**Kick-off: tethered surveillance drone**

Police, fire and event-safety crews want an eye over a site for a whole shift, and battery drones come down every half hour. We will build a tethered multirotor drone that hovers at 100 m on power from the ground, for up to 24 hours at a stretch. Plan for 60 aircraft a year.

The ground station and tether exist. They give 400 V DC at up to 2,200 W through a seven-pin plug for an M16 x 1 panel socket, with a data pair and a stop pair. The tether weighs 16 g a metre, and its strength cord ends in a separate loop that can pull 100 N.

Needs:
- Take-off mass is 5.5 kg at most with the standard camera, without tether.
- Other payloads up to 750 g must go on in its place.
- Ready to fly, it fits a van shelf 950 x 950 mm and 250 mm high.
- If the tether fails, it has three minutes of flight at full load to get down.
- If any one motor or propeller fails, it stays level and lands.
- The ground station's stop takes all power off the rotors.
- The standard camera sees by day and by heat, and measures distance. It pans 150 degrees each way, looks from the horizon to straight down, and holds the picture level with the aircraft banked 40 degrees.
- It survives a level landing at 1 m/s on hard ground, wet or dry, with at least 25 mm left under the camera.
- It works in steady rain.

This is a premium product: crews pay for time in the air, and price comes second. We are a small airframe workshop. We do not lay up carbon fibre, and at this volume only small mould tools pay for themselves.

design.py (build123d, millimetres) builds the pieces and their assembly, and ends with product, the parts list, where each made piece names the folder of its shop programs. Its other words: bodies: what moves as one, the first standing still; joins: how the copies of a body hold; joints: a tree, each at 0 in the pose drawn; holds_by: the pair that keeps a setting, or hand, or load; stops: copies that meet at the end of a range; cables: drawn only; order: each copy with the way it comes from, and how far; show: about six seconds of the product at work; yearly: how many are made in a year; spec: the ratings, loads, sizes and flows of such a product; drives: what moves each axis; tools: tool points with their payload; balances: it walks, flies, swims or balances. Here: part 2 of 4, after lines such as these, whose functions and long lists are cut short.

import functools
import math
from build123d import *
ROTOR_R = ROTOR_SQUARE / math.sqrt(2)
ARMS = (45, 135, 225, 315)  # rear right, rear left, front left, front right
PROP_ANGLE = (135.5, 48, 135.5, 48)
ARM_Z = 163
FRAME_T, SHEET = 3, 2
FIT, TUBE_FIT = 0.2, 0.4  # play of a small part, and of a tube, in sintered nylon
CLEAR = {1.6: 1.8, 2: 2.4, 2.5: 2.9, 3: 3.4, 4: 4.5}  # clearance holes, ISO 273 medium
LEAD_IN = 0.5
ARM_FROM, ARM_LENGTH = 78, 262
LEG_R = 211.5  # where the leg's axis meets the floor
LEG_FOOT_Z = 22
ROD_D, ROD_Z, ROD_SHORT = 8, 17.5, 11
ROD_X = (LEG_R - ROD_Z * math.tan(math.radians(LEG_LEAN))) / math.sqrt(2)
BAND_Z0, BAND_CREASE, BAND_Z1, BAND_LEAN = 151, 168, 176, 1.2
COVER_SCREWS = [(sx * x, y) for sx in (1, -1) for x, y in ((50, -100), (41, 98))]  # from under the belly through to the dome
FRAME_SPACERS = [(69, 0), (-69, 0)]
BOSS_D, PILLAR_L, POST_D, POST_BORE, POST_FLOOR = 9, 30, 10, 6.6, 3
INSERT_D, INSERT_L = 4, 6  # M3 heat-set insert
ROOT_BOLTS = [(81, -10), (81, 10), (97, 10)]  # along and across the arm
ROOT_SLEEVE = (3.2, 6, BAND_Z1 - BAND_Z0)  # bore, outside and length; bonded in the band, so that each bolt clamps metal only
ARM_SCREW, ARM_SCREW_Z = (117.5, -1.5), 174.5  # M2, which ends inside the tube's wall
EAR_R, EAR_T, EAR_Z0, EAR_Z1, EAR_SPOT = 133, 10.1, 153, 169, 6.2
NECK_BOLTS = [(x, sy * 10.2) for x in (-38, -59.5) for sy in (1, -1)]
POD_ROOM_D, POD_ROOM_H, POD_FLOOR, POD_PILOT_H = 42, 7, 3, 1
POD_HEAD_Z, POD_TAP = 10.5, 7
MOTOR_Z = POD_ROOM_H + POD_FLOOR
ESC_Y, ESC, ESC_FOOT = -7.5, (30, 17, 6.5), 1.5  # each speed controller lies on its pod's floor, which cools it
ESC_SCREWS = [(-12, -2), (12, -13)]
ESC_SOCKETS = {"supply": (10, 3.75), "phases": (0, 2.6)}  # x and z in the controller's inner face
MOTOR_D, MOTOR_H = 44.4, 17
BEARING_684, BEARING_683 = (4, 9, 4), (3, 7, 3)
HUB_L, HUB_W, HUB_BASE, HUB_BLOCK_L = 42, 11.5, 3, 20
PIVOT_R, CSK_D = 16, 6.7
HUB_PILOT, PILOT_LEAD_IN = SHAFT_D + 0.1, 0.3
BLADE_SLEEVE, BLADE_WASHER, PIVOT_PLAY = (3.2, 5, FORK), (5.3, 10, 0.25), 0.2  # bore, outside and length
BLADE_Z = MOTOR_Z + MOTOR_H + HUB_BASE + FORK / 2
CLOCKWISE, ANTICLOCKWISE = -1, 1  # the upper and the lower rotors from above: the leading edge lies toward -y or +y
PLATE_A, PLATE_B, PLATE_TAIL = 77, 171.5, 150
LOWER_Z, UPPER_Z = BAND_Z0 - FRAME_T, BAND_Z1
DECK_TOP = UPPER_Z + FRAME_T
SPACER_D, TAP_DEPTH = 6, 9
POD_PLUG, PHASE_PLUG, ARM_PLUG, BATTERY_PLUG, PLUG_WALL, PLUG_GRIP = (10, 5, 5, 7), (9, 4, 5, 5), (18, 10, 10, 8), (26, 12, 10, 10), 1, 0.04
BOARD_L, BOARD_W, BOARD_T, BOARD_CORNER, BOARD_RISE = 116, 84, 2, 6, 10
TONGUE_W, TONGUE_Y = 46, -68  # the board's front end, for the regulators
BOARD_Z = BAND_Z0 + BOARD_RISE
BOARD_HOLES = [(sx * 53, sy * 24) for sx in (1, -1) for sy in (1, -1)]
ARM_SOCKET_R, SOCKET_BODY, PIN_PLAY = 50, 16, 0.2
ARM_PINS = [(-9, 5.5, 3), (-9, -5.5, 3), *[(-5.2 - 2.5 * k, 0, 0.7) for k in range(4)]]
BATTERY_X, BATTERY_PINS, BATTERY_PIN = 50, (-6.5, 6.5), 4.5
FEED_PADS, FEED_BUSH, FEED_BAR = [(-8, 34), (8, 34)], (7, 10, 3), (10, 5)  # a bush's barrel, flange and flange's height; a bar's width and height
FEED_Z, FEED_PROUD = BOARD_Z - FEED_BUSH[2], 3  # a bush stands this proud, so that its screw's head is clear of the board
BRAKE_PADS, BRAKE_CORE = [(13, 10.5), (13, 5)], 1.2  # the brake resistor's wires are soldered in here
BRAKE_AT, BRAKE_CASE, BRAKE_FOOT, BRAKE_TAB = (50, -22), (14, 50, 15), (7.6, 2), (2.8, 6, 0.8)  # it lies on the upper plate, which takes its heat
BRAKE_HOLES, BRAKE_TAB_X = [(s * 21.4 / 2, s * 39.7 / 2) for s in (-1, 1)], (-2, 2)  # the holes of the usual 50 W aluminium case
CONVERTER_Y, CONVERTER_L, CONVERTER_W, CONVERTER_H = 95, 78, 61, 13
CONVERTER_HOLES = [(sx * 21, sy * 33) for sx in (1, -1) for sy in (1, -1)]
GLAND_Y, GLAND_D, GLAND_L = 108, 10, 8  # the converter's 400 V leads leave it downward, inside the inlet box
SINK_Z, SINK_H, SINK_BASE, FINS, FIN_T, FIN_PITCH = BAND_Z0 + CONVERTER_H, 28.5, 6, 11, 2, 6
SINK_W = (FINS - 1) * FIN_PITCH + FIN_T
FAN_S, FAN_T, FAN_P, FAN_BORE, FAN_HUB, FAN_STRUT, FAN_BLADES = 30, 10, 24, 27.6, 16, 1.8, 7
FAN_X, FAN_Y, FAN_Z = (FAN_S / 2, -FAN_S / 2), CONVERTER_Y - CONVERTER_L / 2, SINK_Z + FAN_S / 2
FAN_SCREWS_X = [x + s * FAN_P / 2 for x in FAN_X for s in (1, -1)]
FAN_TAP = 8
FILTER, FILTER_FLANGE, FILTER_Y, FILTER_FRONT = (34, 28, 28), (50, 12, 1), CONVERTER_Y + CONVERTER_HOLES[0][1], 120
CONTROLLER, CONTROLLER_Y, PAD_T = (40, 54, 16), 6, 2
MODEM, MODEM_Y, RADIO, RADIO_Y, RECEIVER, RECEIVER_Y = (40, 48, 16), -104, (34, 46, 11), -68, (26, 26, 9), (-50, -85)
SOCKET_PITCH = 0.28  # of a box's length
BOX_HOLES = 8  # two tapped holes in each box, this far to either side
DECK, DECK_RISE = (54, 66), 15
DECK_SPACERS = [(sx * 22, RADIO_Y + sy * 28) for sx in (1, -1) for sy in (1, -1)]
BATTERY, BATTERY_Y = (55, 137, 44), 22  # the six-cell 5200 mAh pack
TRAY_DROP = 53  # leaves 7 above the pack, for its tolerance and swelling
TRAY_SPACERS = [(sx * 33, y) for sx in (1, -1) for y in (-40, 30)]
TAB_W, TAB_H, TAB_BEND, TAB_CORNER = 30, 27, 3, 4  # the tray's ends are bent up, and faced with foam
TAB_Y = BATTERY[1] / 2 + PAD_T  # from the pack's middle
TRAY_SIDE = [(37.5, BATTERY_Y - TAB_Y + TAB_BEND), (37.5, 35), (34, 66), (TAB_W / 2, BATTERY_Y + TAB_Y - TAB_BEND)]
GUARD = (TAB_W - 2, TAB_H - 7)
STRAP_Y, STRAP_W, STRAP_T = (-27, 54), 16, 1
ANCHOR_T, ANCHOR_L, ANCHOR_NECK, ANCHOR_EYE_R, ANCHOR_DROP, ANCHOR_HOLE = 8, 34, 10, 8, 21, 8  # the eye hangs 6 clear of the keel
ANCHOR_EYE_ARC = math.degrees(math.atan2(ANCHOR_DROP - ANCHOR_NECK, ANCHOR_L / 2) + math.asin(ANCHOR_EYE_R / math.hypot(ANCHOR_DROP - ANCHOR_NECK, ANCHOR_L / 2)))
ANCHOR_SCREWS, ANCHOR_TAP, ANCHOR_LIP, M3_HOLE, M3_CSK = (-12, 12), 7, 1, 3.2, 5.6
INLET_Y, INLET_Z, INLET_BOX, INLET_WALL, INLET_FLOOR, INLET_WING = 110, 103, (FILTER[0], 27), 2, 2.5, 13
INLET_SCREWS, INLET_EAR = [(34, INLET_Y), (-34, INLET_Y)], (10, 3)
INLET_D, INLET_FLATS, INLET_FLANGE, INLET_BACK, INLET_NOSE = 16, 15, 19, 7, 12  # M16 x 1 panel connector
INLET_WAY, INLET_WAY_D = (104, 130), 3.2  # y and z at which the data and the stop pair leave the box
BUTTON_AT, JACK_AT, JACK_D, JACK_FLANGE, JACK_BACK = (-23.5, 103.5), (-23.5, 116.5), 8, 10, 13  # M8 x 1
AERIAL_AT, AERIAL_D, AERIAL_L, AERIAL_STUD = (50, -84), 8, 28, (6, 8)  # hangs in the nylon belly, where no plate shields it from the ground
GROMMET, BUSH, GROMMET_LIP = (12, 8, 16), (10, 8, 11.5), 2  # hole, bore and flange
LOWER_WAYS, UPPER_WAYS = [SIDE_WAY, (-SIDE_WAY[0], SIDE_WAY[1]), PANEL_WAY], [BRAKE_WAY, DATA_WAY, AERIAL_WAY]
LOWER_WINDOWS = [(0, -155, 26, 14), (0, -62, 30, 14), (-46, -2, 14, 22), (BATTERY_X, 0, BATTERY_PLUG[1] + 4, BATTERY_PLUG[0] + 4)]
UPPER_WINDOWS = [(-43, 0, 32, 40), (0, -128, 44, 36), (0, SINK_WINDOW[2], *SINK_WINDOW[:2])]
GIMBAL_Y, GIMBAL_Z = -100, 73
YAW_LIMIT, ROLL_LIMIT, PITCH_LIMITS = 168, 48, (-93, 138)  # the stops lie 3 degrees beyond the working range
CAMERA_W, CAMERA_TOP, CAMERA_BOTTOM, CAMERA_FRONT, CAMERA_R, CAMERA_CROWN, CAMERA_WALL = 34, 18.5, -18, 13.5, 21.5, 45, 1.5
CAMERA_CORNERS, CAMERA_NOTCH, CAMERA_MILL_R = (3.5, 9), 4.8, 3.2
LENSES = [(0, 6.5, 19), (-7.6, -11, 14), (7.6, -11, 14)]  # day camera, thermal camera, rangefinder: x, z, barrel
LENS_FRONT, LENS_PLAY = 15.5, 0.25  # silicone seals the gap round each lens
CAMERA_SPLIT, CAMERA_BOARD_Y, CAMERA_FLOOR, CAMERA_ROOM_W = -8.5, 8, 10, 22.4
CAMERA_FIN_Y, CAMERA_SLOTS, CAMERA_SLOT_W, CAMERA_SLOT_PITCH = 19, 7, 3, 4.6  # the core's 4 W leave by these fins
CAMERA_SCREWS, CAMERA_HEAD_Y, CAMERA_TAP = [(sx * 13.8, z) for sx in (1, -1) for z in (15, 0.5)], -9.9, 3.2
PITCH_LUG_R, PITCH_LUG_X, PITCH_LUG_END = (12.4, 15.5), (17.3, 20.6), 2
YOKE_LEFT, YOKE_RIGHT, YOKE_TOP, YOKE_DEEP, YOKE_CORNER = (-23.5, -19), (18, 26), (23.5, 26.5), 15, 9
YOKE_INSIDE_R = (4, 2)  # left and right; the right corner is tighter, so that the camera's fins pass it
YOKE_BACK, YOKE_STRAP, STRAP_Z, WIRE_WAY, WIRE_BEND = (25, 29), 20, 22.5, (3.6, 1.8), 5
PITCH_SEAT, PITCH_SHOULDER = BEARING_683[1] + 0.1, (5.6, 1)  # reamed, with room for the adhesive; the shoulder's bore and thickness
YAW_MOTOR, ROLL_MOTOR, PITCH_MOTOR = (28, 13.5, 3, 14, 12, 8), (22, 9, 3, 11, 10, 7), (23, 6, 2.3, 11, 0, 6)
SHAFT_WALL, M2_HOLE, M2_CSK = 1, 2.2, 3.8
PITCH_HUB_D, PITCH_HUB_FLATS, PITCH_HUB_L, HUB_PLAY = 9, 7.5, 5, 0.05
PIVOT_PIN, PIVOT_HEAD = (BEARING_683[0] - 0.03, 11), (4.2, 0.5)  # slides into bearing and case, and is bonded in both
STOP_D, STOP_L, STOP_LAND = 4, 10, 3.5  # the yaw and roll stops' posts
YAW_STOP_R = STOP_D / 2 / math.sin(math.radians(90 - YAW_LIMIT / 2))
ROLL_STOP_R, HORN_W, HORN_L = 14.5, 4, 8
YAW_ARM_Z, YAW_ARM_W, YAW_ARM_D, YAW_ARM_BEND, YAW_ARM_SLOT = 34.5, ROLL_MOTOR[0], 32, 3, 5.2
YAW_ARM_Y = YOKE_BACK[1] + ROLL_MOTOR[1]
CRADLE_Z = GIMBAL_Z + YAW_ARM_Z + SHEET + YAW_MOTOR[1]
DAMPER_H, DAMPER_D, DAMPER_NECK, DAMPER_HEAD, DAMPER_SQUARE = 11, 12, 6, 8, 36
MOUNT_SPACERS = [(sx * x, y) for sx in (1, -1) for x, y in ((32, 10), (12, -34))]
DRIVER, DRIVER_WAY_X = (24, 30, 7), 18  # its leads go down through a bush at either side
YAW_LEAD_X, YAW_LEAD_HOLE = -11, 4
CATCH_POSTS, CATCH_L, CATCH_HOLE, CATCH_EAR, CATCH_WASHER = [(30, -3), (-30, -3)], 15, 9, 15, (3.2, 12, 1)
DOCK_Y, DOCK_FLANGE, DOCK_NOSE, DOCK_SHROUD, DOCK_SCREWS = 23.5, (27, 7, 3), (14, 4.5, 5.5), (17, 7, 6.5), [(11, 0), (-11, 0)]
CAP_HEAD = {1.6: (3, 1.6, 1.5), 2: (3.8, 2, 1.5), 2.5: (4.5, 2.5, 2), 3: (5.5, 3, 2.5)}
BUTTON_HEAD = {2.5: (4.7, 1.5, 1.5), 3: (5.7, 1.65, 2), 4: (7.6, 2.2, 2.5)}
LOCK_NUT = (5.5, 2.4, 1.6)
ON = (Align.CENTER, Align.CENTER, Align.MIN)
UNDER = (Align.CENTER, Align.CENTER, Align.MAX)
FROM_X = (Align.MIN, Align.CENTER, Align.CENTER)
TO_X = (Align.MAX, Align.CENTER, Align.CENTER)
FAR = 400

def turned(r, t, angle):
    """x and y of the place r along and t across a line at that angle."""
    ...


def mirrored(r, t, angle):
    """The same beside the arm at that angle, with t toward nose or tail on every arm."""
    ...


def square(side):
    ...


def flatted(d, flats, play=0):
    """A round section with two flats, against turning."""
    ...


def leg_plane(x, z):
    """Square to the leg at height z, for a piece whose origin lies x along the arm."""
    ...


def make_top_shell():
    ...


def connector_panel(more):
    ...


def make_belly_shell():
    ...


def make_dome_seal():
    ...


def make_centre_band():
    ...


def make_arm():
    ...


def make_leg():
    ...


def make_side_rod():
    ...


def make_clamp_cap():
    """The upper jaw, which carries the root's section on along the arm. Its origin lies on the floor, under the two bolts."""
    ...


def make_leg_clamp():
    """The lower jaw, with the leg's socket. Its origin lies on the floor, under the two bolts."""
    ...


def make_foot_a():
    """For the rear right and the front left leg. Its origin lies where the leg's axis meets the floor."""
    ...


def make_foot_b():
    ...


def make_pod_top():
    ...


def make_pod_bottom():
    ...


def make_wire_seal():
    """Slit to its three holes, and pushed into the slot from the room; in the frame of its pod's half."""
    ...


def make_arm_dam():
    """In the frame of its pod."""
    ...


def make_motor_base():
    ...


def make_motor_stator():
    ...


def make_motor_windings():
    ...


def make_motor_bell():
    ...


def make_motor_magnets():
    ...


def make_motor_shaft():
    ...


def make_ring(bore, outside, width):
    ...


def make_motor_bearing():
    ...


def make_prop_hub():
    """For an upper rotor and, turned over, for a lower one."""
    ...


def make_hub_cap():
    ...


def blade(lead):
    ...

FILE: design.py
def add_edge(points):
    """A smooth edge through the points of a blade's section, parted alike at every radius."""
    span = points[-1][0] - points[0][0]
    return Edge.make_spline([Vector(p) for p in points], parameters=[(p[0] - points[0][0]) / span for p in points])


def make_upper_blade():
    return blade(CLOCKWISE)


def make_lower_blade():
    return blade(ANTICLOCKWISE)


# ================================================================ Centre frame

ROOT_HOLES = [mirrored(r, t, a) for a in ARMS for r, t in ROOT_BOLTS]
MOUNT_HOLES = [(x, GIMBAL_Y + y) for x, y in MOUNT_SPACERS]
DOCK_HOLES = [(x, GIMBAL_Y + DOCK_Y) for x, _ in DOCK_SCREWS]
BRAKE_SCREWS = [(BRAKE_AT[0] + x, BRAKE_AT[1] + y) for x, y in BRAKE_HOLES]
SINK_SCREWS = [(x, CONVERTER_Y + y) for x, y in CONVERTER_HOLES]
SUNK_SCREWS, FILTER_SCREWS = SINK_SCREWS[1::2], SINK_SCREWS[0::2]  # the front pair lies over the battery


def box_screws(y):
    return [(0, y + BOX_HOLES), (0, y - BOX_HOLES)]


def centre_plate(m3, m25, ways, windows):
    with BuildPart() as plate:
        with BuildSketch() as outline:
            Ellipse(PLATE_A, PLATE_B)
            with Locations((0, PLATE_TAIL)):
                Rectangle(FAR, FAR, align=(Align.CENTER, Align.MIN), mode=Mode.SUBTRACT)
            with Locations(*ROOT_HOLES, *FRAME_SPACERS, *COVER_SCREWS, *m3):
                Circle(CLEAR[3] / 2, mode=Mode.SUBTRACT)
            with Locations(*m25):
                Circle(CLEAR[2.5] / 2, mode=Mode.SUBTRACT)
            with Locations(*ways):
                Circle(GROMMET[0] / 2, mode=Mode.SUBTRACT)
            for x, y, w, length in windows:
                with Locations((x, y)):
                    RectangleRounded(w, length, 3, mode=Mode.SUBTRACT)
        extrude(amount=FRAME_T)
    return plate.part


def make_lower_plate():
    with BuildPart() as plate:
        add(centre_plate(BOARD_HOLES + TRAY_SPACERS + MOUNT_HOLES + FILTER_SCREWS, box_screws(MODEM_Y) + DOCK_HOLES, LOWER_WAYS, LOWER_WINDOWS))
        for places, d in (([AERIAL_AT], AERIAL_STUD[0] + TUBE_FIT), ([(0, GLAND_Y)], GLAND_D + 1), (INLET_SCREWS, 3)):
            with Locations(*places):
                Hole(d / 2)
        with Locations(*[Plane((x, y, 0), z_dir=(0, 0, -1)) for x, y in SUNK_SCREWS]):
            CounterSinkHole(CLEAR[3] / 2, CSK_D / 2, counter_sink_angle=90)
    return plate.part


def make_upper_plate():
    with BuildPart() as plate:
        add(centre_plate(DECK_SPACERS, box_screws(RADIO_Y), UPPER_WAYS, UPPER_WINDOWS))
        with Locations(*BRAKE_SCREWS):
            Hole(1.5)
    return plate.part


def make_receiver_deck():
    with BuildPart() as deck:
        with BuildSketch():
            RectangleRounded(*DECK, 5)
            with Locations(*[(x, y - RADIO_Y) for x, y in DECK_SPACERS]):
                Circle(CLEAR[3] / 2, mode=Mode.SUBTRACT)
            with Locations(*[(x, y - RADIO_Y) for at in RECEIVER_Y for x, y in box_screws(at)]):
                Circle(CLEAR[2.5] / 2, mode=Mode.SUBTRACT)
        extrude(amount=SHEET)
    return deck.part


def tray_floor():
    with BuildSketch() as plan:
        Polygon(*TRAY_SIDE, *[(-x, y) for x, y in reversed(TRAY_SIDE)], align=None)
        fillet(plan.vertices().filter_by(lambda v: abs(v.X) > TAB_W), 4)
        with Locations(*TRAY_SPACERS):
            Circle(CLEAR[3] / 2, mode=Mode.SUBTRACT)
        with Locations(*[(sx * (BATTERY[0] / 2 + 1.5), y) for sx in (1, -1) for y in STRAP_Y]):
            SlotCenterToCenter(STRAP_W, 3, rotation=90, mode=Mode.SUBTRACT)
    return plan.sketch


def make_battery_tray():
    rise = SHEET + TAB_BEND
    with BuildPart() as tab:
        with BuildSketch(Plane.XY.offset(rise)):
            with Locations((0, TAB_Y + SHEET / 2)):
                Rectangle(TAB_W, SHEET)
        revolve(axis=Axis((0, TAB_Y - TAB_BEND, rise), (-1, 0, 0)), revolution_arc=90)
        with Locations((0, TAB_Y + SHEET / 2, rise)):
            Box(TAB_W, SHEET, TAB_H - rise, align=ON)
        fillet(tab.edges().filter_by(Axis.Y).group_by(Axis.Z)[-1], TAB_CORNER)
    with BuildPart() as tray:
        extrude(tray_floor(), amount=SHEET)
        with Locations((0, BATTERY_Y, 0)), PolarLocations(0, 2):
            add(tab.part)
        with Locations(*[(0, y, SHEET) for y in ANCHOR_SCREWS]):
            CounterSinkHole(M3_HOLE / 2, M3_CSK / 2, counter_sink_angle=90)
    return tray.part


def make_battery_pad():
    with BuildPart() as pad:
        with BuildSketch():
            RectangleRounded(BATTERY[0] - 5, BATTERY[1] - 27, 5)
        extrude(amount=PAD_T)
    return pad.part


def make_battery_guard():
    with BuildPart() as pad:
        with BuildSketch():
            RectangleRounded(*GUARD, 3)
        extrude(amount=PAD_T)
    return pad.part


def make_controller_pad():
    with BuildPart() as pad:
        with BuildSketch():
            RectangleRounded(CONTROLLER[0] - 4, CONTROLLER[1] - 6, 3)
        extrude(amount=PAD_T)
    return pad.part


def make_tray_post():
    with BuildPart() as post:
        with BuildSketch():
            RegularPolygon(SPACER_D / 2, 6, major_radius=False)
        extrude(amount=TRAY_DROP)
        with Locations(Plane.XY.offset(TRAY_DROP), Plane.YX):
            Hole(1.5, TAP_DEPTH)
    return post.part


def make_inlet_box():
    """Its origin lies on the tether socket's axis, under the floor. The lower plate shuts its top, and the filter its back."""
    w, length = INLET_BOX
    high = LOWER_Z - INLET_Z
    with BuildPart() as box:
        with BuildSketch():
            RectangleRounded(w, length, INLET_WALL)
        extrude(amount=high)
        extrude(connector_panel(0).moved(Pos(0, -INLET_Y)), amount=INLET_FLOOR)
        with BuildSketch(Plane.XY.offset(high)):
            SlotCenterToCenter(2 * INLET_SCREWS[0][0], INLET_EAR[0])
        extrude(amount=-INLET_EAR[1])
        with BuildSketch(Plane.XZ):
            reach = INLET_SCREWS[0][0] - INLET_EAR[0] / 2
            Polygon((-reach, high - INLET_EAR[1]), (0, high - INLET_EAR[1] - reach), (reach, high - INLET_EAR[1]), align=None)
        extrude(amount=INLET_WALL, both=True)  # gussets under the ears
        with Locations((0, 0, INLET_FLOOR)):
            Box(w - 2 * INLET_WALL, length - 2 * INLET_WALL, high, align=ON, mode=Mode.SUBTRACT)
        with Locations((0, FILTER_FRONT - INLET_Y - FIT, high - FILTER[2] - FIT)):
            Box(2 * w, length, high, align=(Align.CENTER, Align.MIN, Align.MIN), mode=Mode.SUBTRACT)
        extrude(flatted(INLET_D, INLET_FLATS, TUBE_FIT / 2), amount=INLET_FLOOR, mode=Mode.SUBTRACT)
        with Locations(*[(x, y - INLET_Y) for x, y in (BUTTON_AT, JACK_AT)]):
            Cylinder((JACK_D + TUBE_FIT) / 2, INLET_FLOOR, align=ON, mode=Mode.SUBTRACT)
        with Locations(*[(x, y - INLET_Y) for x, y in INLET_SCREWS]):
            Hole(CLEAR[3] / 2)
        with Locations(Plane((0, INLET_WAY[0] - INLET_Y, INLET_WAY[1] - INLET_Z), z_dir=(1, 0, 0))):
            Hole(INLET_WAY_D / 2)
    return box.part


def make_tether_anchor():
    """Lies flat: its top edge, which bears on the tray, is the x axis, and the eye hangs toward -y."""
    with BuildPart() as anchor:
        with BuildSketch():
            with BuildLine():
                neck = Polyline((-ANCHOR_L / 2, -ANCHOR_NECK), (-ANCHOR_L / 2, 0), (ANCHOR_L / 2, 0), (ANCHOR_L / 2, -ANCHOR_NECK))
                eye = CenterArc((0, -ANCHOR_DROP), ANCHOR_EYE_R, -90 + ANCHOR_EYE_ARC, -2 * ANCHOR_EYE_ARC)
                Line(neck @ 1, eye @ 0)
                Line(eye @ 1, neck @ 0)
            make_face()
        extrude(amount=ANCHOR_T)
        with Locations((0, -ANCHOR_DROP, 0)):
            Hole(ANCHOR_HOLE / 2)
        with Locations(Plane((0, -ANCHOR_DROP, ANCHOR_T)), Plane((0, -ANCHOR_DROP, 0), z_dir=(0, 0, -1))):
            CounterSinkHole(ANCHOR_HOLE / 2, ANCHOR_HOLE / 2 + ANCHOR_LIP, ANCHOR_LIP, 90)  # spares the aramid loop
        with Locations(*[Plane((x, 0, ANCHOR_T / 2), z_dir=(0, 1, 0)) for x in ANCHOR_SCREWS]):
            Hole(1.5, ANCHOR_TAP)
    return anchor.part


def sink_outline():
    points = [(-SINK_W / 2, 0), (SINK_W / 2, 0)]
    for k in range(FINS):
        x = SINK_W / 2 - k * FIN_PITCH
        points += [(x, SINK_BASE)] * (k > 0) + [(x, SINK_H), (x - FIN_T, SINK_H)] + [(x - FIN_T, SINK_BASE)] * (k < FINS - 1)
    return points


def make_heat_sink():
    with BuildPart() as sink:
        with BuildSketch(Plane.XZ):
            Polygon(*sink_outline(), align=None)
        extrude(amount=CONVERTER_L / 2, both=True)
        with Locations(*CONVERTER_HOLES):
            Hole(1.5)
        with Locations(*[Plane((x, -CONVERTER_L / 2, (FAN_S - FAN_P) / 2), z_dir=(0, -1, 0)) for x in FAN_SCREWS_X]):
            Hole(1.5, FAN_TAP)
    return sink.part


def board_outline():
    with BuildSketch() as outline:
        Rectangle(BOARD_L, BOARD_W)
        Rectangle(TONGUE_W, -TONGUE_Y, align=(Align.CENTER, Align.MAX))
        fillet(outline.vertices().filter_by(lambda v: abs(v.X) > TONGUE_W), BOARD_CORNER)
        fillet(outline.vertices().filter_by(lambda v: math.isclose(abs(v.X), TONGUE_W / 2)), BOARD_CORNER / 3)
    return outline.sketch


def make_power_board():
    with BuildPart() as board:
        with BuildSketch():
            add(board_outline())
            with Locations(*BOARD_HOLES):
                Circle(M3_HOLE / 2, mode=Mode.SUBTRACT)
            with Locations(*FEED_PADS):
                Circle((FEED_BUSH[0] + PIN_PLAY) / 2, mode=Mode.SUBTRACT)
            with Locations(*[(BATTERY_X, y) for y in BATTERY_PINS]):
                Circle((BATTERY_PIN + PIN_PLAY) / 2, mode=Mode.SUBTRACT)
            with Locations(*BRAKE_PADS):
                Circle((BRAKE_CORE + PIN_PLAY) / 2, mode=Mode.SUBTRACT)
            for r, t, d in ARM_PINS:
                with Locations(*[turned(ARM_SOCKET_R + r, t, a) for a in ARMS]):
                    Circle((d + PIN_PLAY) / 2, mode=Mode.SUBTRACT)
        extrude(amount=BOARD_T)
    return board.part


# ================================================================ Bought electrics


def make_box(size, tapped=True):
    """A cased module with sockets in both flanks and two M2.5 holes underneath."""
    w, length, h = size
    with BuildPart() as box:
        with BuildSketch():
            RectangleRounded(w, length, 3)
        extrude(amount=h)
        chamfer(box.edges().group_by(Axis.Z)[-1], 1)
        with Locations((0, 0, h / 2)), GridLocations(w, length * SOCKET_PITCH, 2, 3):
            Box(2, length / 5, 3.5, mode=Mode.SUBTRACT)
        if tapped:
            with Locations(*box_screws(0)):
                Cylinder(1.25, 4, align=ON, mode=Mode.SUBTRACT)
    return box.part


def plug_nose(plug, more=0):
    """Section of a plug's nose across the x axis: two cut corners key it."""
    w, h = (size - 2 * PLUG_WALL + more for size in plug[:2])
    with BuildSketch(Plane.YZ) as nose:
        Rectangle(w, h)
        chamfer(nose.vertices().group_by(Axis.Y)[-1], plug[1] / 5)
    return nose.sketch


def make_plug(plug):
    """Its origin lies in the socket's mouth, and it pulls out along +x."""
    w, h, grip, nose = plug
    with BuildPart() as body:
        Box(grip, w, h, align=FROM_X)
        extrude(plug_nose(plug, PLUG_GRIP), amount=-nose)
    return body.part


def socket_body(plug):
    with BuildPart() as body:
        Box(SOCKET_BODY, *plug[:2], align=TO_X)
        extrude(plug_nose(plug), amount=-plug[3], mode=Mode.SUBTRACT)
    return body.part


def make_arm_socket():
    with BuildPart() as socket:
        add(socket_body(ARM_PLUG))
        for x, y, d in ARM_PINS:
            with Locations((x, y, -ARM_PLUG[1] / 2)):
                Cylinder(d / 2, BOARD_T + 1, align=UNDER)
    return socket.part


def make_battery_socket():
    with BuildPart() as socket:
        add(socket_body(BATTERY_PLUG))
        with Locations(*[Plane((-SOCKET_BODY, y, 0), z_dir=(-1, 0, 0)) for y in BATTERY_PINS]):
            Cylinder(BATTERY_PIN / 2, BOARD_T + 1, align=ON)
    return socket.part


SUPPLY_MOUTH, PHASE_MOUTH = (Pos(x, ESC_Y + ESC[1] / 2, z) * Rot(0, 0, 90) for x, z in ESC_SOCKETS.values())


def make_speed_controller():
    """Potted on an aluminium foot, in the frame of its pod's half."""
    with BuildPart() as esc:
        with BuildSketch(Plane.XY.offset(POD_ROOM_H)) as plan:
            with Locations((0, ESC_Y)):
                Rectangle(*ESC[:2])
            fillet(plan.vertices().group_by(Axis.Y)[0], 4)
        extrude(amount=-ESC[2])
        with Locations(*[Plane((x, y, POD_ROOM_H - ESC[2]), z_dir=(0, 0, -1)) for x, y in ESC_SCREWS]):
            CounterBoreHole(CLEAR[2] / 2, CAP_HEAD[2][0] / 2 + FIT, ESC[2] - ESC_FOOT)
        for plug, mouth in ((POD_PLUG, SUPPLY_MOUTH), (PHASE_PLUG, PHASE_MOUTH)):
            extrude(plug_nose(plug).moved(mouth), amount=-plug[3], mode=Mode.SUBTRACT)
    return esc.part


def make_brake_resistor():
    w, length, h = BRAKE_CASE
    with BuildPart() as resistor:
        Box(*BRAKE_CASE, align=ON)
        chamfer(resistor.edges().filter_by(Axis.Y).group_by(Axis.Z)[-1], 3)
        with BuildSketch():
            for x, y in BRAKE_HOLES:
                SlotCenterPoint((0.6 * x, y), (x, y), BRAKE_FOOT[0])
        extrude(amount=BRAKE_FOOT[1])
        with Locations(*BRAKE_HOLES):
            Cylinder(M3_HOLE / 2, BRAKE_FOOT[1], align=ON, mode=Mode.SUBTRACT)
        with Locations(*[(x, length / 2, h / 2) for x in BRAKE_TAB_X]):
            Box(*BRAKE_TAB, align=(Align.CENTER, Align.MIN, Align.CENTER))
    return resistor.part


def dock_nose(play=0):
    """Section of the gimbal plug's nose: two cut corners key it."""
    with BuildSketch() as nose:
        Rectangle(DOCK_NOSE[0] + 2 * play, DOCK_NOSE[1] + 2 * play)
        chamfer(nose.vertices().group_by(Axis.Y)[-1], DOCK_NOSE[1] / 3)
    return nose.sketch


def make_gimbal_plug():
    """Its flange stands on z = 0."""
    with BuildPart() as plug:
        Box(*DOCK_FLANGE, align=ON)
        extrude(dock_nose(), amount=DOCK_FLANGE[2] + DOCK_NOSE[2])
        chamfer(plug.edges().group_by(Axis.Z)[-1], 2 * LEAD_IN)
        with Locations(*DOCK_SCREWS):
            Hole(1.25)
    return plug.part


def make_gimbal_socket():
    """Its flange hangs under z = 0."""
    with BuildPart() as socket:
        Box(*DOCK_FLANGE, align=UNDER)
        Box(*DOCK_SHROUD, align=UNDER)
        extrude(dock_nose(FIT).moved(Pos(0, 0, -DOCK_SHROUD[2])), amount=DOCK_NOSE[2], mode=Mode.SUBTRACT)
        chamfer(socket.faces().sort_by(Axis.Z)[0].inner_wires()[0].edges(), LEAD_IN)
        with Locations(*DOCK_SCREWS):
            Hole(1.25)
    return socket.part

def make_feed_bush():
    """Soldered into the board, so that the terminal's screw clamps metal only."""
    barrel, flange, high = FEED_BUSH
    with BuildPart() as bush:
        Cylinder(flange / 2, high, align=UNDER)
        Cylinder(barrel / 2, BOARD_T + FEED_PROUD, align=ON)
        Hole(CLEAR[4] / 2)
    return bush.part


FEED_TAPS = [(x, y - CONVERTER_Y) for x, y in FEED_PADS]


def make_converter():
    with BuildPart() as converter:
        with BuildSketch():
            RectangleRounded(CONVERTER_W, CONVERTER_L, 3)
        extrude(amount=CONVERTER_H)
        with BuildSketch(Plane.XY.offset(FEED_Z - BAND_Z0)):
            for x, y in FEED_TAPS:
                SlotCenterPoint((x, y / 2), (x, y), FEED_BAR[0])
        extrude(amount=-FEED_BAR[1])  # sleeved output bars
        with Locations((0, GLAND_Y - CONVERTER_Y)):
            Cylinder(GLAND_D / 2, GLAND_L, align=UNDER)
        with Locations(*CONVERTER_HOLES):
            Hole(CLEAR[3] / 2)
        with Locations(*FEED_TAPS):
            Hole(2)
    return converter.part


def make_filter():
    with BuildPart() as case:
        with Locations((0, FILTER_FRONT - FILTER_Y)):
            Box(*FILTER, align=(Align.CENTER, Align.MIN, Align.MAX))
        fillet(case.edges().filter_by(Axis.Z).group_by(Axis.Y)[-1], 3)
        Box(*FILTER_FLANGE, align=UNDER)
        with Locations(*{(x, 0) for x, _ in CONVERTER_HOLES}):
            Hole(CLEAR[3] / 2)
    return case.part


def make_fan_frame():
    with BuildPart() as frame:
        with BuildSketch():
            RectangleRounded(FAN_S, FAN_S, 2.5)
            Circle(FAN_BORE / 2, mode=Mode.SUBTRACT)
            with Locations(*square(FAN_P)):
                Circle(1.6, mode=Mode.SUBTRACT)
        extrude(amount=FAN_T)
        with BuildSketch():
            Circle(FAN_HUB / 2)
            with PolarLocations(0, 3, 90):
                Rectangle(FAN_BORE / 2 + 0.5, 3, align=(Align.MIN, Align.CENTER))
        extrude(amount=FAN_STRUT)
    return frame.part


def make_fan_rotor():
    low, high = FAN_STRUT + 0.4, FAN_T - 0.5
    with BuildPart() as rotor:
        with Locations((0, 0, (low + high) / 2)):
            Cylinder(FAN_HUB / 2, high - low)
            with PolarLocations(FAN_HUB / 2 + 1.9, FAN_BLADES):
                Box(6, 8, 0.7, rotation=(42, 0, 0))
    return rotor.part


def make_battery():
    with BuildPart() as battery:
        Box(*BATTERY, align=ON)
        fillet(battery.edges().filter_by(Axis.Y), 3)
    return battery.part


def make_strap():
    high = SHEET + PAD_T + BATTERY[2]
    with BuildPart() as strap:
        with BuildSketch(Plane.XZ) as loop:
            with Locations((0, high / 2)):
                Rectangle(BATTERY[0] + 2 * STRAP_T, high + 2 * STRAP_T)
                fillet(loop.vertices().group_by(Axis.Y)[-1], 3 + STRAP_T)
        extrude(amount=STRAP_W / 2, both=True)
        with BuildSketch(Plane.XZ) as inside:
            with Locations((0, high / 2)):
                Rectangle(BATTERY[0], high)
                fillet(inside.vertices().group_by(Axis.Y)[-1], 3)
        extrude(amount=STRAP_W, both=True, mode=Mode.SUBTRACT)
    return strap.part


def make_tether_socket():
    """Fitted from behind: its flange stands on z = 0."""
    with BuildPart() as socket:
        Cylinder(INLET_FLANGE / 2, 2, align=ON)
        Cylinder(INLET_D / 2 - 1, INLET_BACK, align=ON)
        extrude(flatted(INLET_D, INLET_FLATS), amount=-INLET_NOSE)
        with Locations((0, 0, -INLET_FLOOR)):
            Cylinder(INLET_FLATS / 2 - 1, INLET_NOSE, align=UNDER, mode=Mode.SUBTRACT)
            Cylinder(0.6, INLET_NOSE / 2 + 1, align=UNDER)  # the earth leads
            with PolarLocations(4.2, 6):
                Cylinder(0.6, INLET_NOSE / 2, align=UNDER)
    return socket.part


def make_panel_case(bore, depth):
    """The charging socket, or the button's case: its flange lies on z = 0."""
    with BuildPart() as case:
        Cylinder(JACK_FLANGE / 2, 2, align=ON)
        Cylinder(JACK_D / 2, JACK_D, align=UNDER)
        Cylinder(3.25, JACK_BACK, align=UNDER)
        with Locations((0, 0, 2)):
            Cylinder(bore / 2, depth, align=UNDER, mode=Mode.SUBTRACT)
    return case.part


def make_button_cap():
    with BuildPart() as cap:
        Cylinder(2.7, 4)
        chamfer(cap.edges().group_by(Axis.Z)[-1], 0.4)
    return cap.part


def make_aerial():
    with BuildPart() as aerial:
        Cylinder(AERIAL_D / 2, AERIAL_L, align=UNDER)
        fillet(aerial.edges().group_by(Axis.Z)[0], 3)
        Cylinder(AERIAL_STUD[0] / 2, AERIAL_STUD[1], align=ON)
    return aerial.part


def make_damper():
    with BuildPart() as damper:
        with BuildSketch(Plane.XZ):
            with BuildLine():
                end, neck, head = DAMPER_H / 2, DAMPER_NECK / 2, DAMPER_HEAD / 2
                ThreePointArc((head, -end), (DAMPER_D / 2, 0), (head, end))
                for s in (1, -1):
                    Polyline((head, s * end), (neck, s * end), (neck, s * (end + SHEET)), (head - 0.3, s * (end + SHEET)), (neck - 0.3, s * (end + SHEET + 1.5)), (1.7, s * (end + SHEET + 1.5)), (1.7, s * (end - 1)))
                ThreePointArc((1.7, 1 - end), (DAMPER_D / 2 - 1.5, 0), (1.7, end - 1))
            make_face()
        revolve(axis=Axis.Z)
    return damper.part


# ================================================================ Gimbal


def make_gimbal_stator(motor):
    d, h, base, holes, _, shaft = motor
    cover = 3 if motor[4] else 1.2
    with BuildPart() as stator:
        with BuildSketch(Plane.XY.offset(base + 0.3)):
            Circle(d / 2 - 2)
            with PolarLocations(d / 2 - 2, 9):
                Rectangle(d / 3, 1, mode=Mode.SUBTRACT)
        extrude(amount=h - base - cover - 0.6)  # nine coils
        Cylinder(shaft / 2 + 1.5, base + 0.3, align=ON)
        Cylinder(d / 2, base, align=ON)
        Hole(shaft / 2 + 0.05)
        with Locations(*square(holes)):
            Cylinder(1, base, align=ON, mode=Mode.SUBTRACT)
    return stator.part


def make_gimbal_rotor(motor):
    d, h, base, _, holes, shaft = motor
    cover = 3 if holes else 1.2
    with BuildPart() as rotor:
        with Locations((0, 0, h)):
            Cylinder(d / 2, h - base - 0.3, align=UNDER)
        Cylinder(d / 2 - 1.7, h - cover, align=ON, mode=Mode.SUBTRACT)
        with Locations((0, 0, h)):
            Cylinder(shaft / 2, h - 0.3, align=UNDER)
        if holes:
            with Locations(*square(holes)):
                Hole(1)
        else:
            extrude(flatted(PITCH_HUB_D, PITCH_HUB_FLATS).moved(Pos(0, 0, h)), amount=PITCH_HUB_L)  # drives the camera
        Hole(shaft / 2 - SHAFT_WALL)
    return rotor.part


def make_gimbal_mount():
    with BuildPart() as plate:
        with BuildSketch() as plan:
            (x1, y1), (x2, y2), (x3, y3), rear = *MOUNT_SPACERS[:2], CATCH_POSTS[0], DOCK_Y + DOCK_FLANGE[1] / 2
            corners = [(x2 + 4, y2 - 5), (x3 + 6, y3 - 5), (x1 + 6, y1 + 1), (DAMPER_SQUARE / 2 + 5, rear + 1)]
            Polygon(*corners, *[(-x, y) for x, y in reversed(corners)], align=None)
            fillet(plan.vertices(), 4)
            for places, d in ((MOUNT_SPACERS + CATCH_POSTS, CLEAR[3]), (square(DAMPER_SQUARE), DAMPER_NECK), (box_screws(0) + [(x, DOCK_Y) for x, _ in DOCK_SCREWS], CLEAR[2.5]),
                              ([(DRIVER_WAY_X, 0), (-DRIVER_WAY_X, 0)], BUSH[0])):
                with Locations(*places):
                    Circle(d / 2, mode=Mode.SUBTRACT)
        extrude(amount=SHEET)
    return plate.part


CRADLE_SCREWS = square(YAW_MOTOR[3]) + [(0, YAW_STOP_R)]
YAW_ARM_TOP_SCREWS, YAW_ARM_BACK_SCREWS = square(YAW_MOTOR[4]) + [(0, -YAW_STOP_R)], square(ROLL_MOTOR[3]) + [(0, -ROLL_STOP_R)]


def make_gimbal_cradle():
    with BuildPart() as plate:
        with BuildSketch():
            RectangleRounded(DAMPER_SQUARE + 13, DAMPER_SQUARE + 13, 6.5)
            SlotCenterPoint((0, CATCH_POSTS[0][1]), CATCH_POSTS[0], CATCH_EAR)
            with Locations(*CATCH_POSTS):
                Circle(CATCH_HOLE / 2, mode=Mode.SUBTRACT)
            with Locations(*square(DAMPER_SQUARE)):
                Circle(DAMPER_NECK / 2, mode=Mode.SUBTRACT)
            Circle(BUSH[0] / 2, mode=Mode.SUBTRACT)
            with Locations((YAW_LEAD_X, 0)):
                Circle(YAW_LEAD_HOLE / 2, mode=Mode.SUBTRACT)
        extrude(amount=SHEET)
        with Locations(*[(x, y, SHEET) for x, y in CRADLE_SCREWS]):
            CounterSinkHole(M2_HOLE / 2, M2_CSK / 2, counter_sink_angle=90)
    return plate.part


def yaw_arm_end(d, shaft, length, stop_r):
    """One leg of the yaw arm from the bend at +y: a motor's seat, a tab for a stop's post, and the slot in which the leads lie."""
    with BuildSketch() as leg:
        Circle(d / 2)
        Rectangle(YAW_ARM_W, length, align=(Align.CENTER, Align.MIN))
        SlotCenterPoint((0, -stop_r / 2), (0, -stop_r), 2 * STOP_LAND)
        Circle(shaft / 2, mode=Mode.SUBTRACT)
        Rectangle(YAW_ARM_SLOT, length, align=(Align.CENTER, Align.MIN), mode=Mode.SUBTRACT)
    return leg.sketch


YAW_ARM_LEGS = [(YAW_ARM_D, YAW_MOTOR[5], YAW_ARM_Y - YAW_ARM_BEND, YAW_STOP_R), (ROLL_MOTOR[0], ROLL_MOTOR[5], YAW_ARM_Z - YAW_ARM_BEND, ROLL_STOP_R)]


def make_yaw_arm():
    """Bent from sheet; its origin lies where the gimbal's axes cross."""
    y, z = YAW_ARM_Y - YAW_ARM_BEND, YAW_ARM_Z - YAW_ARM_BEND
    with BuildPart() as arm:
        extrude(Plane.XY.offset(YAW_ARM_Z) * yaw_arm_end(*YAW_ARM_LEGS[0]), amount=SHEET)
        extrude(Plane.XZ.offset(-YAW_ARM_Y) * yaw_arm_end(*YAW_ARM_LEGS[1]), amount=-SHEET)
        with BuildSketch(Plane.XY.offset(z)):
            with Locations((0, YAW_ARM_Y + SHEET / 2)):
                Rectangle(YAW_ARM_W, SHEET)
                Rectangle(YAW_ARM_SLOT, SHEET, mode=Mode.SUBTRACT)
        revolve(axis=Axis((0, y, z), (1, 0, 0)), revolution_arc=90)
        with Locations(*[Plane((a, b, YAW_ARM_Z), z_dir=(0, 0, -1)) for a, b in YAW_ARM_TOP_SCREWS], *[Plane((a, YAW_ARM_Y + SHEET, b), z_dir=(0, 1, 0)) for a, b in YAW_ARM_BACK_SCREWS]):
            CounterSinkHole(M2_HOLE / 2, M2_CSK / 2, SHEET, 90)
    return arm.part


def arch(x0, x1, top, *radii):
    """With one radius for both upper corners, or one for each."""
    with BuildSketch(Plane.XZ) as outline:
        Polygon((x0, 0), (x1, 0), (x1, top), (x0, top), align=None)
        for x, r in ((x0, radii[0]), (x1, radii[-1])):
            fillet(outline.vertices().sort_by_distance((x, top, 0))[0], r)
    return outline.sketch


def make_camera_yoke():
    wide, deep = WIRE_WAY
    with BuildPart() as groove:
        extrude(arch(-FAR, YOKE_RIGHT[1] + 1, YOKE_TOP[1] + 1, YOKE_CORNER + 1), amount=wide / 2, both=True)
        extrude(arch(-FAR, YOKE_RIGHT[1] - deep, YOKE_TOP[1] - deep, YOKE_CORNER - deep), amount=wide, both=True, mode=Mode.SUBTRACT)
        split(bisect_by=Plane.YZ.offset(WIRE_BEND + wide / 2))
        with BuildSketch(Plane.XY.offset(YOKE_TOP[1] - deep)):
            SlotArc(Edge.make_circle(WIRE_BEND + wide / 2, Plane((WIRE_BEND + wide / 2, WIRE_BEND + wide / 2, 0)), 180, 270), wide)
        extrude(amount=2 * deep)  # the leads' turn
    with BuildPart() as yoke:
        extrude(arch(YOKE_LEFT[0], YOKE_RIGHT[1], YOKE_TOP[1], YOKE_CORNER), amount=YOKE_DEEP / 2, both=True)
        with BuildSketch(Plane.YZ) as back:
            Polygon((0, STRAP_Z), (YOKE_BACK[0], STRAP_Z), (YOKE_BACK[0], 0), (YOKE_BACK[1], 0), (YOKE_BACK[1], YOKE_TOP[1]), (0, YOKE_TOP[1]), align=None)
            fillet(back.vertices().filter_by_position(Axis.X, 1, FAR).sort_by(Axis.Y)[-1], YOKE_CORNER)
            fillet(back.vertices().sort_by_distance((YOKE_BACK[0], STRAP_Z, 0))[0], YOKE_CORNER - 4)
        extrude(amount=YOKE_STRAP / 2, both=True)
        extrude(arch(YOKE_LEFT[1], YOKE_RIGHT[0], YOKE_TOP[0], *YOKE_INSIDE_R), amount=YOKE_DEEP / 2, both=True, mode=Mode.SUBTRACT)
        for plane, r, thick in ((Plane.YZ.offset(YOKE_LEFT[0]), YOKE_DEEP / 2, YOKE_LEFT), (Plane.YZ.offset(YOKE_RIGHT[0]), PITCH_MOTOR[0] / 2, YOKE_RIGHT), (Plane.XZ.offset(-YOKE_BACK[1]), YOKE_STRAP / 2, YOKE_BACK)):
            with Locations(plane):
                Cylinder(r, thick[1] - thick[0], align=ON)
        with BuildSketch(Plane.XZ.offset(-YOKE_BACK[0])):
            for s in (1, -1):
                with Locations(Rot(0, 0, s * ROLL_LIMIT - 90) * Pos(0, s * (STOP_D + HORN_W) / 2)):
                    RectangleRounded(ROLL_STOP_R + STOP_LAND, HORN_W, 1, align=(Align.MIN, Align.CENTER))
        extrude(amount=-HORN_L)  # two horns meet the roll stop's post
        with Locations(Plane((0, YOKE_BACK[1], 0), z_dir=(0, 1, 0))):
            Cylinder(ROLL_MOTOR[0] / 2 + 1, HORN_L, align=ON, mode=Mode.SUBTRACT)
        with Locations(Plane.YZ.offset(YOKE_RIGHT[0])):
            Cylinder(PITCH_MOTOR[0] / 2 + 0.3, PITCH_MOTOR[1], align=ON, mode=Mode.SUBTRACT)
            Cylinder(PITCH_MOTOR[5] / 2, FAR, align=ON, mode=Mode.SUBTRACT)
            Box(wide, PITCH_MOTOR[0] / 2 + 1, FAR, align=(Align.CENTER, Align.MIN, Align.MIN), mode=Mode.SUBTRACT)
        with Locations(Plane((YOKE_LEFT[0], 0, 0), z_dir=(-1, 0, 0))):
            CounterSinkHole(PITCH_SEAT / 2, PITCH_SEAT / 2 + 0.3, YOKE_LEFT[1] - YOKE_LEFT[0] - PITCH_SHOULDER[1], 90)
            Hole(PITCH_SHOULDER[0] / 2, YOKE_DEEP)
        add(groove.part, mode=Mode.SUBTRACT)
        with Locations((0, YOKE_DEEP / 2, -wide / 2)):
            Box(wide, FAR, FAR, align=(Align.CENTER, Align.MIN, Align.MIN), mode=Mode.SUBTRACT)
        with Locations(*[Plane((YOKE_RIGHT[1], a, b), z_dir=(1, 0, 0)) for a, b in square(PITCH_MOTOR[3])], *[Plane((a, YOKE_BACK[0], b), z_dir=(0, -1, 0)) for a, b in square(ROLL_MOTOR[4])]):
            CounterSinkHole(M2_HOLE / 2, M2_CSK / 2, YOKE_BACK[1] - YOKE_BACK[0], 90)
    return yoke.part


def camera_outline():
    """The camera from the front, as x and z; it is notched between the two small lenses."""
    with BuildSketch() as outline:
        w, low = CAMERA_W / 2, CAMERA_BOTTOM
        Polygon((-w, low), (-CAMERA_NOTCH, low), (0, low + CAMERA_NOTCH), (CAMERA_NOTCH, low), (w, low), (w, CAMERA_TOP), (-w, CAMERA_TOP), align=None)
        for places, r in (([(w, CAMERA_TOP), (-w, CAMERA_TOP)], CAMERA_CORNERS[0]), ([(w, low), (-w, low)], CAMERA_CORNERS[1]),
                          ([(0, low + CAMERA_NOTCH), (CAMERA_NOTCH, low), (-CAMERA_NOTCH, low)], CAMERA_MILL_R)):
            fillet([outline.vertices().sort_by_distance(place)[0] for place in places], r)
    return outline.sketch


def camera_room(play=0):
    """The room for the core, as x and z; the thick sides take the screws and the pitch axis."""
    (_, z, d), top = LENSES[1], CAMERA_TOP - CAMERA_WALL - play
    with BuildSketch() as room:
        with Locations((0, top)):
            RectangleRounded(CAMERA_ROOM_W - 2 * play, top - z + CAMERA_WALL - play, CAMERA_MILL_R - play, align=(Align.CENTER, Align.MAX))
        with Locations(*[(x, z) for x, z, _ in LENSES[1:]]):
            Circle(d / 2 - CAMERA_WALL + LENS_PLAY - play)
    return room.sketch


def make_camera_front():
    """The bezel, with the lens hoods and the lug that meets the yoke at both ends of the pitch."""
    split_plane = Plane.XZ.offset(-CAMERA_SPLIT)
    with BuildSketch(Plane.YZ.offset(PITCH_LUG_X[0])) as lug:
        Circle(PITCH_LUG_R[1])
        Circle(PITCH_LUG_R[0], mode=Mode.SUBTRACT)
        for limit in PITCH_LIMITS:
            Rectangle(YOKE_DEEP, CAMERA_R, align=(Align.CENTER, Align.MIN), rotation=-limit, mode=Mode.SUBTRACT)
        split(bisect_by=Plane.YZ.offset(PITCH_LUG_END), keep=Keep.BOTTOM)
    lug = lug.sketch.faces().sort_by(Axis.Z)[0]
    with BuildPart() as web:
        extrude(lug, amount=CAMERA_WALL - PITCH_LUG_X[0] + CAMERA_ROOM_W / 2)
        split(bisect_by=split_plane)
    with BuildPart() as bezel:
        extrude(split_plane * camera_outline(), amount=CAMERA_R)
        with Locations(Plane.YZ):
            Cylinder(CAMERA_R, 2 * CAMERA_W, mode=Mode.INTERSECT)
        with Locations((0, CAMERA_CROWN - CAMERA_FRONT, 0)):
            Cylinder(CAMERA_CROWN, 2 * CAMERA_W, mode=Mode.INTERSECT)
        add(web.part)
        extrude(lug, amount=PITCH_LUG_X[1] - PITCH_LUG_X[0])
        for x, z, d in LENSES:
            with Locations(Plane((x, -LENS_FRONT, z), z_dir=(0, -1, 0))):
                Cylinder(d / 2 - 0.1, LENS_FRONT + CAMERA_SPLIT, align=UNDER)
                CounterSinkHole(d / 2 - CAMERA_WALL + LENS_PLAY, d / 2 - 0.9, LENS_FRONT + CAMERA_SPLIT, 90)
        with Locations(*[Plane((x, CAMERA_HEAD_Y, z), z_dir=(0, -1, 0)) for x, z in CAMERA_SCREWS]):
            Cylinder(CAP_HEAD[1.6][0] / 2 + FIT, CAMERA_R, align=ON, mode=Mode.SUBTRACT)
            Cylinder((CLEAR[1.6] + FIT) / 2, CAMERA_SPLIT - CAMERA_HEAD_Y, align=UNDER, mode=Mode.SUBTRACT)
    return bezel.part


CAMERA_BACK = CAMERA_FLOOR + CAMERA_WALL
HUB_SOCKET_L = CAMERA_W / 2 - YOKE_RIGHT[0] + PITCH_HUB_L
CAMERA_LEAD_HOLE = PITCH_MOTOR[5] - SHAFT_WALL


def make_camera_back():
    """The finned aluminium case; the core is bonded to its floor."""
    split_plane, fin = Plane.XZ.offset(-CAMERA_SPLIT), CAMERA_FIN_Y - CAMERA_BACK
    with BuildPart() as case:
        extrude(split_plane * camera_outline(), amount=CAMERA_SPLIT - CAMERA_FIN_Y)
        with BuildSketch(Plane.YZ):
            for z, s in ((CAMERA_TOP, 1), (CAMERA_BOTTOM, -1)):
                Polygon(*[(CAMERA_BACK - 1, z + s), (CAMERA_FIN_Y + 1, z - s * (fin + 1)), (CAMERA_FIN_Y + 1, z + s)][::s], align=None)
        extrude(amount=CAMERA_W, both=True, mode=Mode.SUBTRACT)  # the fins' ends pass the yoke
        with BuildSketch(Plane.XZ.offset(-CAMERA_BACK)):
            with GridLocations(CAMERA_SLOT_PITCH, 0, CAMERA_SLOTS, 1):
                Rectangle(CAMERA_SLOT_W, 2 * CAMERA_W)
        extrude(amount=-fin, mode=Mode.SUBTRACT)
        extrude(split_plane * camera_room(), amount=CAMERA_SPLIT - CAMERA_FLOOR, mode=Mode.SUBTRACT)
        side = Plane((CAMERA_W / 2, 0, 0), (0, 0, 1), (1, 0, 0))
        extrude(side * flatted(PITCH_HUB_D, PITCH_HUB_FLATS, HUB_PLAY), amount=-HUB_SOCKET_L, mode=Mode.SUBTRACT)
        with Locations(side):
            Hole(CAMERA_LEAD_HOLE / 2, CAMERA_W / 2)
            Hole(BEARING_683[0] / 2, CAMERA_W)
        with Locations(*[Plane((x, CAMERA_SPLIT, z), z_dir=(0, -1, 0)) for x, z in CAMERA_SCREWS]):
            Hole(0.8, CAMERA_TAP)
    return case.part


def make_pitch_pin():
    """Its head stands on z = 0."""
    with BuildPart() as pin:
        Cylinder(PIVOT_HEAD[0] / 2, PIVOT_HEAD[1], align=ON)
        Cylinder(PIVOT_PIN[0] / 2, PIVOT_PIN[1], align=UNDER)
        chamfer(pin.edges().group_by(Axis.Z)[0], PILOT_LEAD_IN)
    return pin.part


def make_lens_module(d):
    """A sensor with its lens, along -y from the camera's board."""
    with BuildPart() as module:
        with Locations(Plane.XZ.offset(-CAMERA_BOARD_Y)):
            Cylinder(d / 2 - CAMERA_WALL, CAMERA_BOARD_Y + LENS_FRONT - 1, align=ON)
        chamfer(module.edges().group_by(Axis.Y)[0], 0.4)
    return module.part


def make_camera_board():
    """The core's board, on its aluminium back plate."""
    with BuildPart() as board:
        extrude(Plane.XZ.offset(-CAMERA_BOARD_Y) * camera_room(FIT), amount=CAMERA_BOARD_Y - CAMERA_FLOOR)
    return board.part


# ================================================================ Fasteners


def key_socket(top, key, depth):
    with BuildPart() as socket:
        with BuildSketch(Plane.XY.offset(top)):
            RegularPolygon(key / 2, 6, major_radius=False)
        extrude(amount=-depth)
    return socket.part


def make_cap_screw(d, length):
    head, high, key = CAP_HEAD[d]
    with BuildPart() as screw:
        Cylinder(head / 2, high, align=ON)
        Cylinder(d / 2, length, align=UNDER)
        add(key_socket(high, key, high * 0.55), mode=Mode.SUBTRACT)
    return screw.part


def make_button_screw(d, length):
    head, high, key = BUTTON_HEAD[d]
    with BuildPart() as screw:
        with BuildSketch(Plane.XZ):
            with BuildLine():
                Polyline((key * 0.62, high), (0, high), (0, -length), (d / 2, -length), (d / 2, 0), (head / 2, 0), (head / 2, 0.25))
                RadiusArc((key * 0.62, high), (head / 2, 0.25), head * 0.6)
            make_face()
        revolve(axis=Axis.Z)
        add(key_socket(high, key, 1), mode=Mode.SUBTRACT)
    return screw.part


def make_countersunk_screw(d, head, length):
    with BuildPart() as screw:
        Cone(d / 2, head / 2, (head - d) / 2, align=UNDER)
        Cylinder(d / 2, length, align=UNDER)
        add(key_socket(0, d * 2 / 3, d / 3), mode=Mode.SUBTRACT)
    return screw.part


def make_nut(d, flats, high, collar=0):
    with BuildPart() as nut:
        with BuildSketch():
            RegularPolygon(flats / 2, 6, major_radius=False)
        extrude(amount=high)
        if collar:
            Cylinder(flats / 2 - 0.2, high + collar, align=ON)
        Hole(d / 2)
    return nut.part


def make_insert():
    with BuildPart() as insert:
        Cylinder(INSERT_D / 2, INSERT_L, align=UNDER)
        Hole(1.5)
    return insert.part


def make_grommet(hole, bore, outside):
    with BuildPart() as grommet:
        with Locations((0, 0, FRAME_T)):
            Cylinder(outside / 2, GROMMET_LIP, align=ON)
        fillet(grommet.edges(), 0.8)
        Cylinder(hole / 2, FRAME_T, align=ON)
        Cone(hole / 2 - 0.5, hole / 2 + 0.7, GROMMET_LIP, align=UNDER)  # barb
        Hole(bore / 2)
    return grommet.part


def make_cable_bush():
    with BuildPart() as bush:
        Cylinder(BUSH[2] / 2, 1, align=ON)
        Cylinder((BUSH[0] - FIT) / 2, SHEET, align=UNDER)
        Hole(BUSH[1] / 2)
    return bush.part


# ================================================================ Places

FLIP = Rot(180, 0, 0)
ARM_AT = [Rot(0, 0, a) for a in ARMS]
POD_AT = [at * Pos(ROTOR_R, 0, ARM_Z) for at in ARM_AT]
ROTORS = [(k, side) for side in (1, -1) for k in range(4)]  # four upper ones, then four lower ones
HAND = [CLOCKWISE if side > 0 else ANTICLOCKWISE for _, side in ROTORS]  # the two rotors of an arm turn opposite ways, and their torques cancel
SIDE = {1: Location(), -1: FLIP}
HALF_AT = [POD_AT[k] * SIDE[side] for k, side in ROTORS]
MOTOR_AT = [at * Pos(0, 0, MOTOR_Z) for at in HALF_AT]
PROP_AT = [Pos(POD_AT[k].position) * Rot(0, 0, PROP_ANGLE[k]) for k in range(4)]
HUB_AT = [PROP_AT[k] * SIDE[side] * Pos(0, 0, MOTOR_Z + MOTOR_H) for k, side in ROTORS]
BELL_AT = [at * Rot(0, 0, 90 * (PROP_ANGLE[k] > 90)) * Pos(0, 0, -MOTOR_H) for at, (k, _) in zip(HUB_AT, ROTORS)]
PIVOTS_AT = [at * Pos(s * PIVOT_R, 0, HUB_BASE) for at in HUB_AT for s in (1, -1)]
BLADES_AT = [[PROP_AT[k] * Rot(0, 0, a) * Pos(PIVOT_R, 0, side * BLADE_Z) for a in (0, 180)] for k, side in ROTORS]
ARM_SOCKET_AT = [at * Pos(ARM_SOCKET_R, 0, BOARD_Z + BOARD_T + ARM_PLUG[1] / 2) for at in ARM_AT]
BATTERY_SOCKET_AT = Pos(BATTERY_X, 0, BOARD_Z - SOCKET_BODY) * Rot(0, 90, 0)
FAN_AT = [Pos(x, FAN_Y, FAN_Z) * Rot(90, 0, 0) for x in FAN_X]
GIMBAL = Pos(0, GIMBAL_Y, GIMBAL_Z)
CATCH_HOLES = [(x, GIMBAL_Y + y) for x, y in CATCH_POSTS]
YAW_AT = Pos(0, GIMBAL_Y, CRADLE_Z) * FLIP
ROLL_AT = GIMBAL * Pos(0, YAW_ARM_Y, 0) * Rot(90, 0, 0)
PITCH_AT = GIMBAL * Pos(YOKE_RIGHT[0] + PITCH_MOTOR[1], 0, 0) * Rot(0, -90, 0)
PIVOT_AT = GIMBAL * Pos(YOKE_LEFT[1] - PITCH_SHOULDER[1], 0, 0) * Rot(0, -90, 0)
# each stop's post stands on its sheet, with its screw on the other side
STOPS_AT = [YAW_AT * Pos(0, -YAW_STOP_R, 0), GIMBAL * Pos(0, -YAW_STOP_R, YAW_ARM_Z + SHEET), ROLL_AT * Pos(0, -ROLL_STOP_R, 0)]
RECEIVER_Z = DECK_TOP + DECK_RISE + SHEET


def above(places, z):
    return [Pos(x, y, z) for x, y in places]


def below(places, z):
    return [Pos(x, y, z) * FLIP for x, y in places]


def on_face(at, side, z, flip):
    """Four screws on a square, in a gimbal motor's own frame."""
    return [at * Pos(x, y, z) * (FLIP if flip else Location()) for x, y in square(side)]


if __name__ == "__main__":
    arm, leg, side_rod, foot_a, foot_b = make_arm(), make_leg(), make_side_rod(), make_foot_a(), make_foot_b()
    leg_clamp, clamp_cap, pod_top, pod_bottom = make_leg_clamp(), make_clamp_cap(), make_pod_top(), make_pod_bottom()
    motor_base, motor_stator, motor_windings, motor_bearing = make_motor_base(), make_motor_stator(), make_motor_windings(), make_motor_bearing()
    motor_bell, motor_magnets, motor_shaft = make_motor_bell(), make_motor_magnets(), make_motor_shaft()
    prop_hub, hub_cap, blade_sleeve, blade_washer = make_prop_hub(), make_hub_cap(), make_ring(*BLADE_SLEEVE), make_ring(*BLADE_WASHER)
    upper_blade, lower_blade = make_upper_blade(), make_lower_blade()
    speed_controller, pod_plug, arm_socket, arm_plug = make_speed_controller(), make_plug(POD_PLUG), make_arm_socket(), make_plug(ARM_PLUG)
    phase_plug, wire_seal, arm_dam, root_sleeve, catch_washer = make_plug(PHASE_PLUG), make_wire_seal(), make_arm_dam(), make_ring(*ROOT_SLEEVE), make_ring(*CATCH_WASHER)
    feed_bush, fan_frame, fan_rotor, battery_guard = make_feed_bush(), make_fan_frame(), make_fan_rotor(), make_battery_guard()
    tray_post, strap, damper, receiver = make_tray_post(), make_strap(), make_damper(), make_box(RECEIVER)
    frame_spacer, short_spacer, deck_spacer, catch_post = (make_ring(3, SPACER_D, h) for h in (BAND_Z1 - BAND_Z0, BOARD_RISE, DECK_RISE, CATCH_L))
    small_grommet, cable_bush, insert, stop_post = make_grommet(*GROMMET), make_cable_bush(), make_insert(), make_ring(2, STOP_D, STOP_L)
    cap = {size: make_cap_screw(*size) for size in ((1.6, 4), (2, 3), (2, 4), (2, 16), (2.5, 16), (3, 12), (3, 40))}
    button = {size: make_button_screw(*size) for size in ((2.5, 5), (2.5, 6), (3, 6), (3, 8), (3, 16), (3, 25), (4, 12))}
    sunk = {length: make_countersunk_screw(2, M2_CSK, length) for length in (4, 6)}
    sunk_m3 = {length: make_countersunk_screw(3, CSK_D, length) for length in (6, 10, 20)}
    anchor_screw, lock_nut, panel_nut = make_countersunk_screw(3, M3_CSK, 8), make_nut(3, *LOCK_NUT), make_nut(JACK_D, JACK_FLANGE, 2)

    assembly = Compound(children=[
        Location() * make_centre_band(),  # Centre band-1
        Location() * make_top_shell(),  # Top shell-1
        Location() * make_dome_seal(),  # Dome seal-1
        Location() * make_belly_shell(),  # Belly shell-1
        Pos(0, 0, LOWER_Z) * make_lower_plate(),  # Lower plate-1
        Pos(0, 0, UPPER_Z) * make_upper_plate(),  # Upper plate-1
        *[at * small_grommet for at in above(LOWER_WAYS, LOWER_Z) + above(UPPER_WAYS, UPPER_Z)],  # Grommet
        *[at * frame_spacer for at in above(FRAME_SPACERS, BAND_Z0)],  # Frame spacer
        *[at * button[3, 8] for at in above(FRAME_SPACERS, DECK_TOP)],  # Spacer screw
        *[at * root_sleeve for at in above(ROOT_HOLES, BAND_Z0)],  # Root sleeve
        *[at * cap[3, 40] for at in above(ROOT_HOLES, DECK_TOP)],  # Root bolt
        *[at * lock_nut for at in below(ROOT_HOLES, LOWER_Z)],  # Root nut
        *[at * insert for at in below(COVER_SCREWS, DECK_TOP)],  # Shell insert
        *[at * cap[3, 40] for at in below(COVER_SCREWS, LOWER_Z - POST_FLOOR)],  # Cover screw
        *[at * cap[3, 12] for at in below(FRAME_SPACERS, LOWER_Z - POST_FLOOR)],  # Belly screw
        *[at * Pos(ARM_FROM, 0, ARM_Z) * SIDE[(-1) ** k] * arm for k, at in enumerate(ARM_AT)],  # Arm
        *[Pos(*mirrored(*ARM_SCREW, a), ARM_SCREW_Z) * cap[2, 3] for a in ARMS],  # Arm screw
        *[at * arm_dam for at in POD_AT],  # Arm dam
        *[at * Pos(EAR_R, 0, 0) * leg_clamp for at in ARM_AT],  # Leg clamp
        *[at * Pos(EAR_R, 0, 0) * clamp_cap for at in ARM_AT],  # Clamp cap
        *[at * Pos(EAR_R, t, EAR_Z1) * button[3, 16] for at in ARM_AT for t in (EAR_T, -EAR_T)],  # Leg clamp bolt
        *[at * leg_plane(0, LEG_FOOT_Z).location * leg for at in ARM_AT],  # Leg
        *[at * Pos(LEG_R, 0, 0) * foot_a for at in ARM_AT[0::2]],  # Foot A
        *[at * Pos(LEG_R, 0, 0) * foot_b for at in ARM_AT[1::2]],  # Foot B

        *[Pos(x, 0, ROD_Z) * Rot(90, 0, 0) * side_rod for x in (ROD_X, -ROD_X)],  # Side rod
        *[at * pod_top for at in HALF_AT[:4]],  # Pod top
        *[at * pod_bottom for at in HALF_AT[4:]],  # Pod bottom
        *[at * Pos(x, y, POD_HEAD_Z) * cap[2.5, 16] for at in HALF_AT[:4] for x, y in NECK_BOLTS],  # Pod clamp bolt
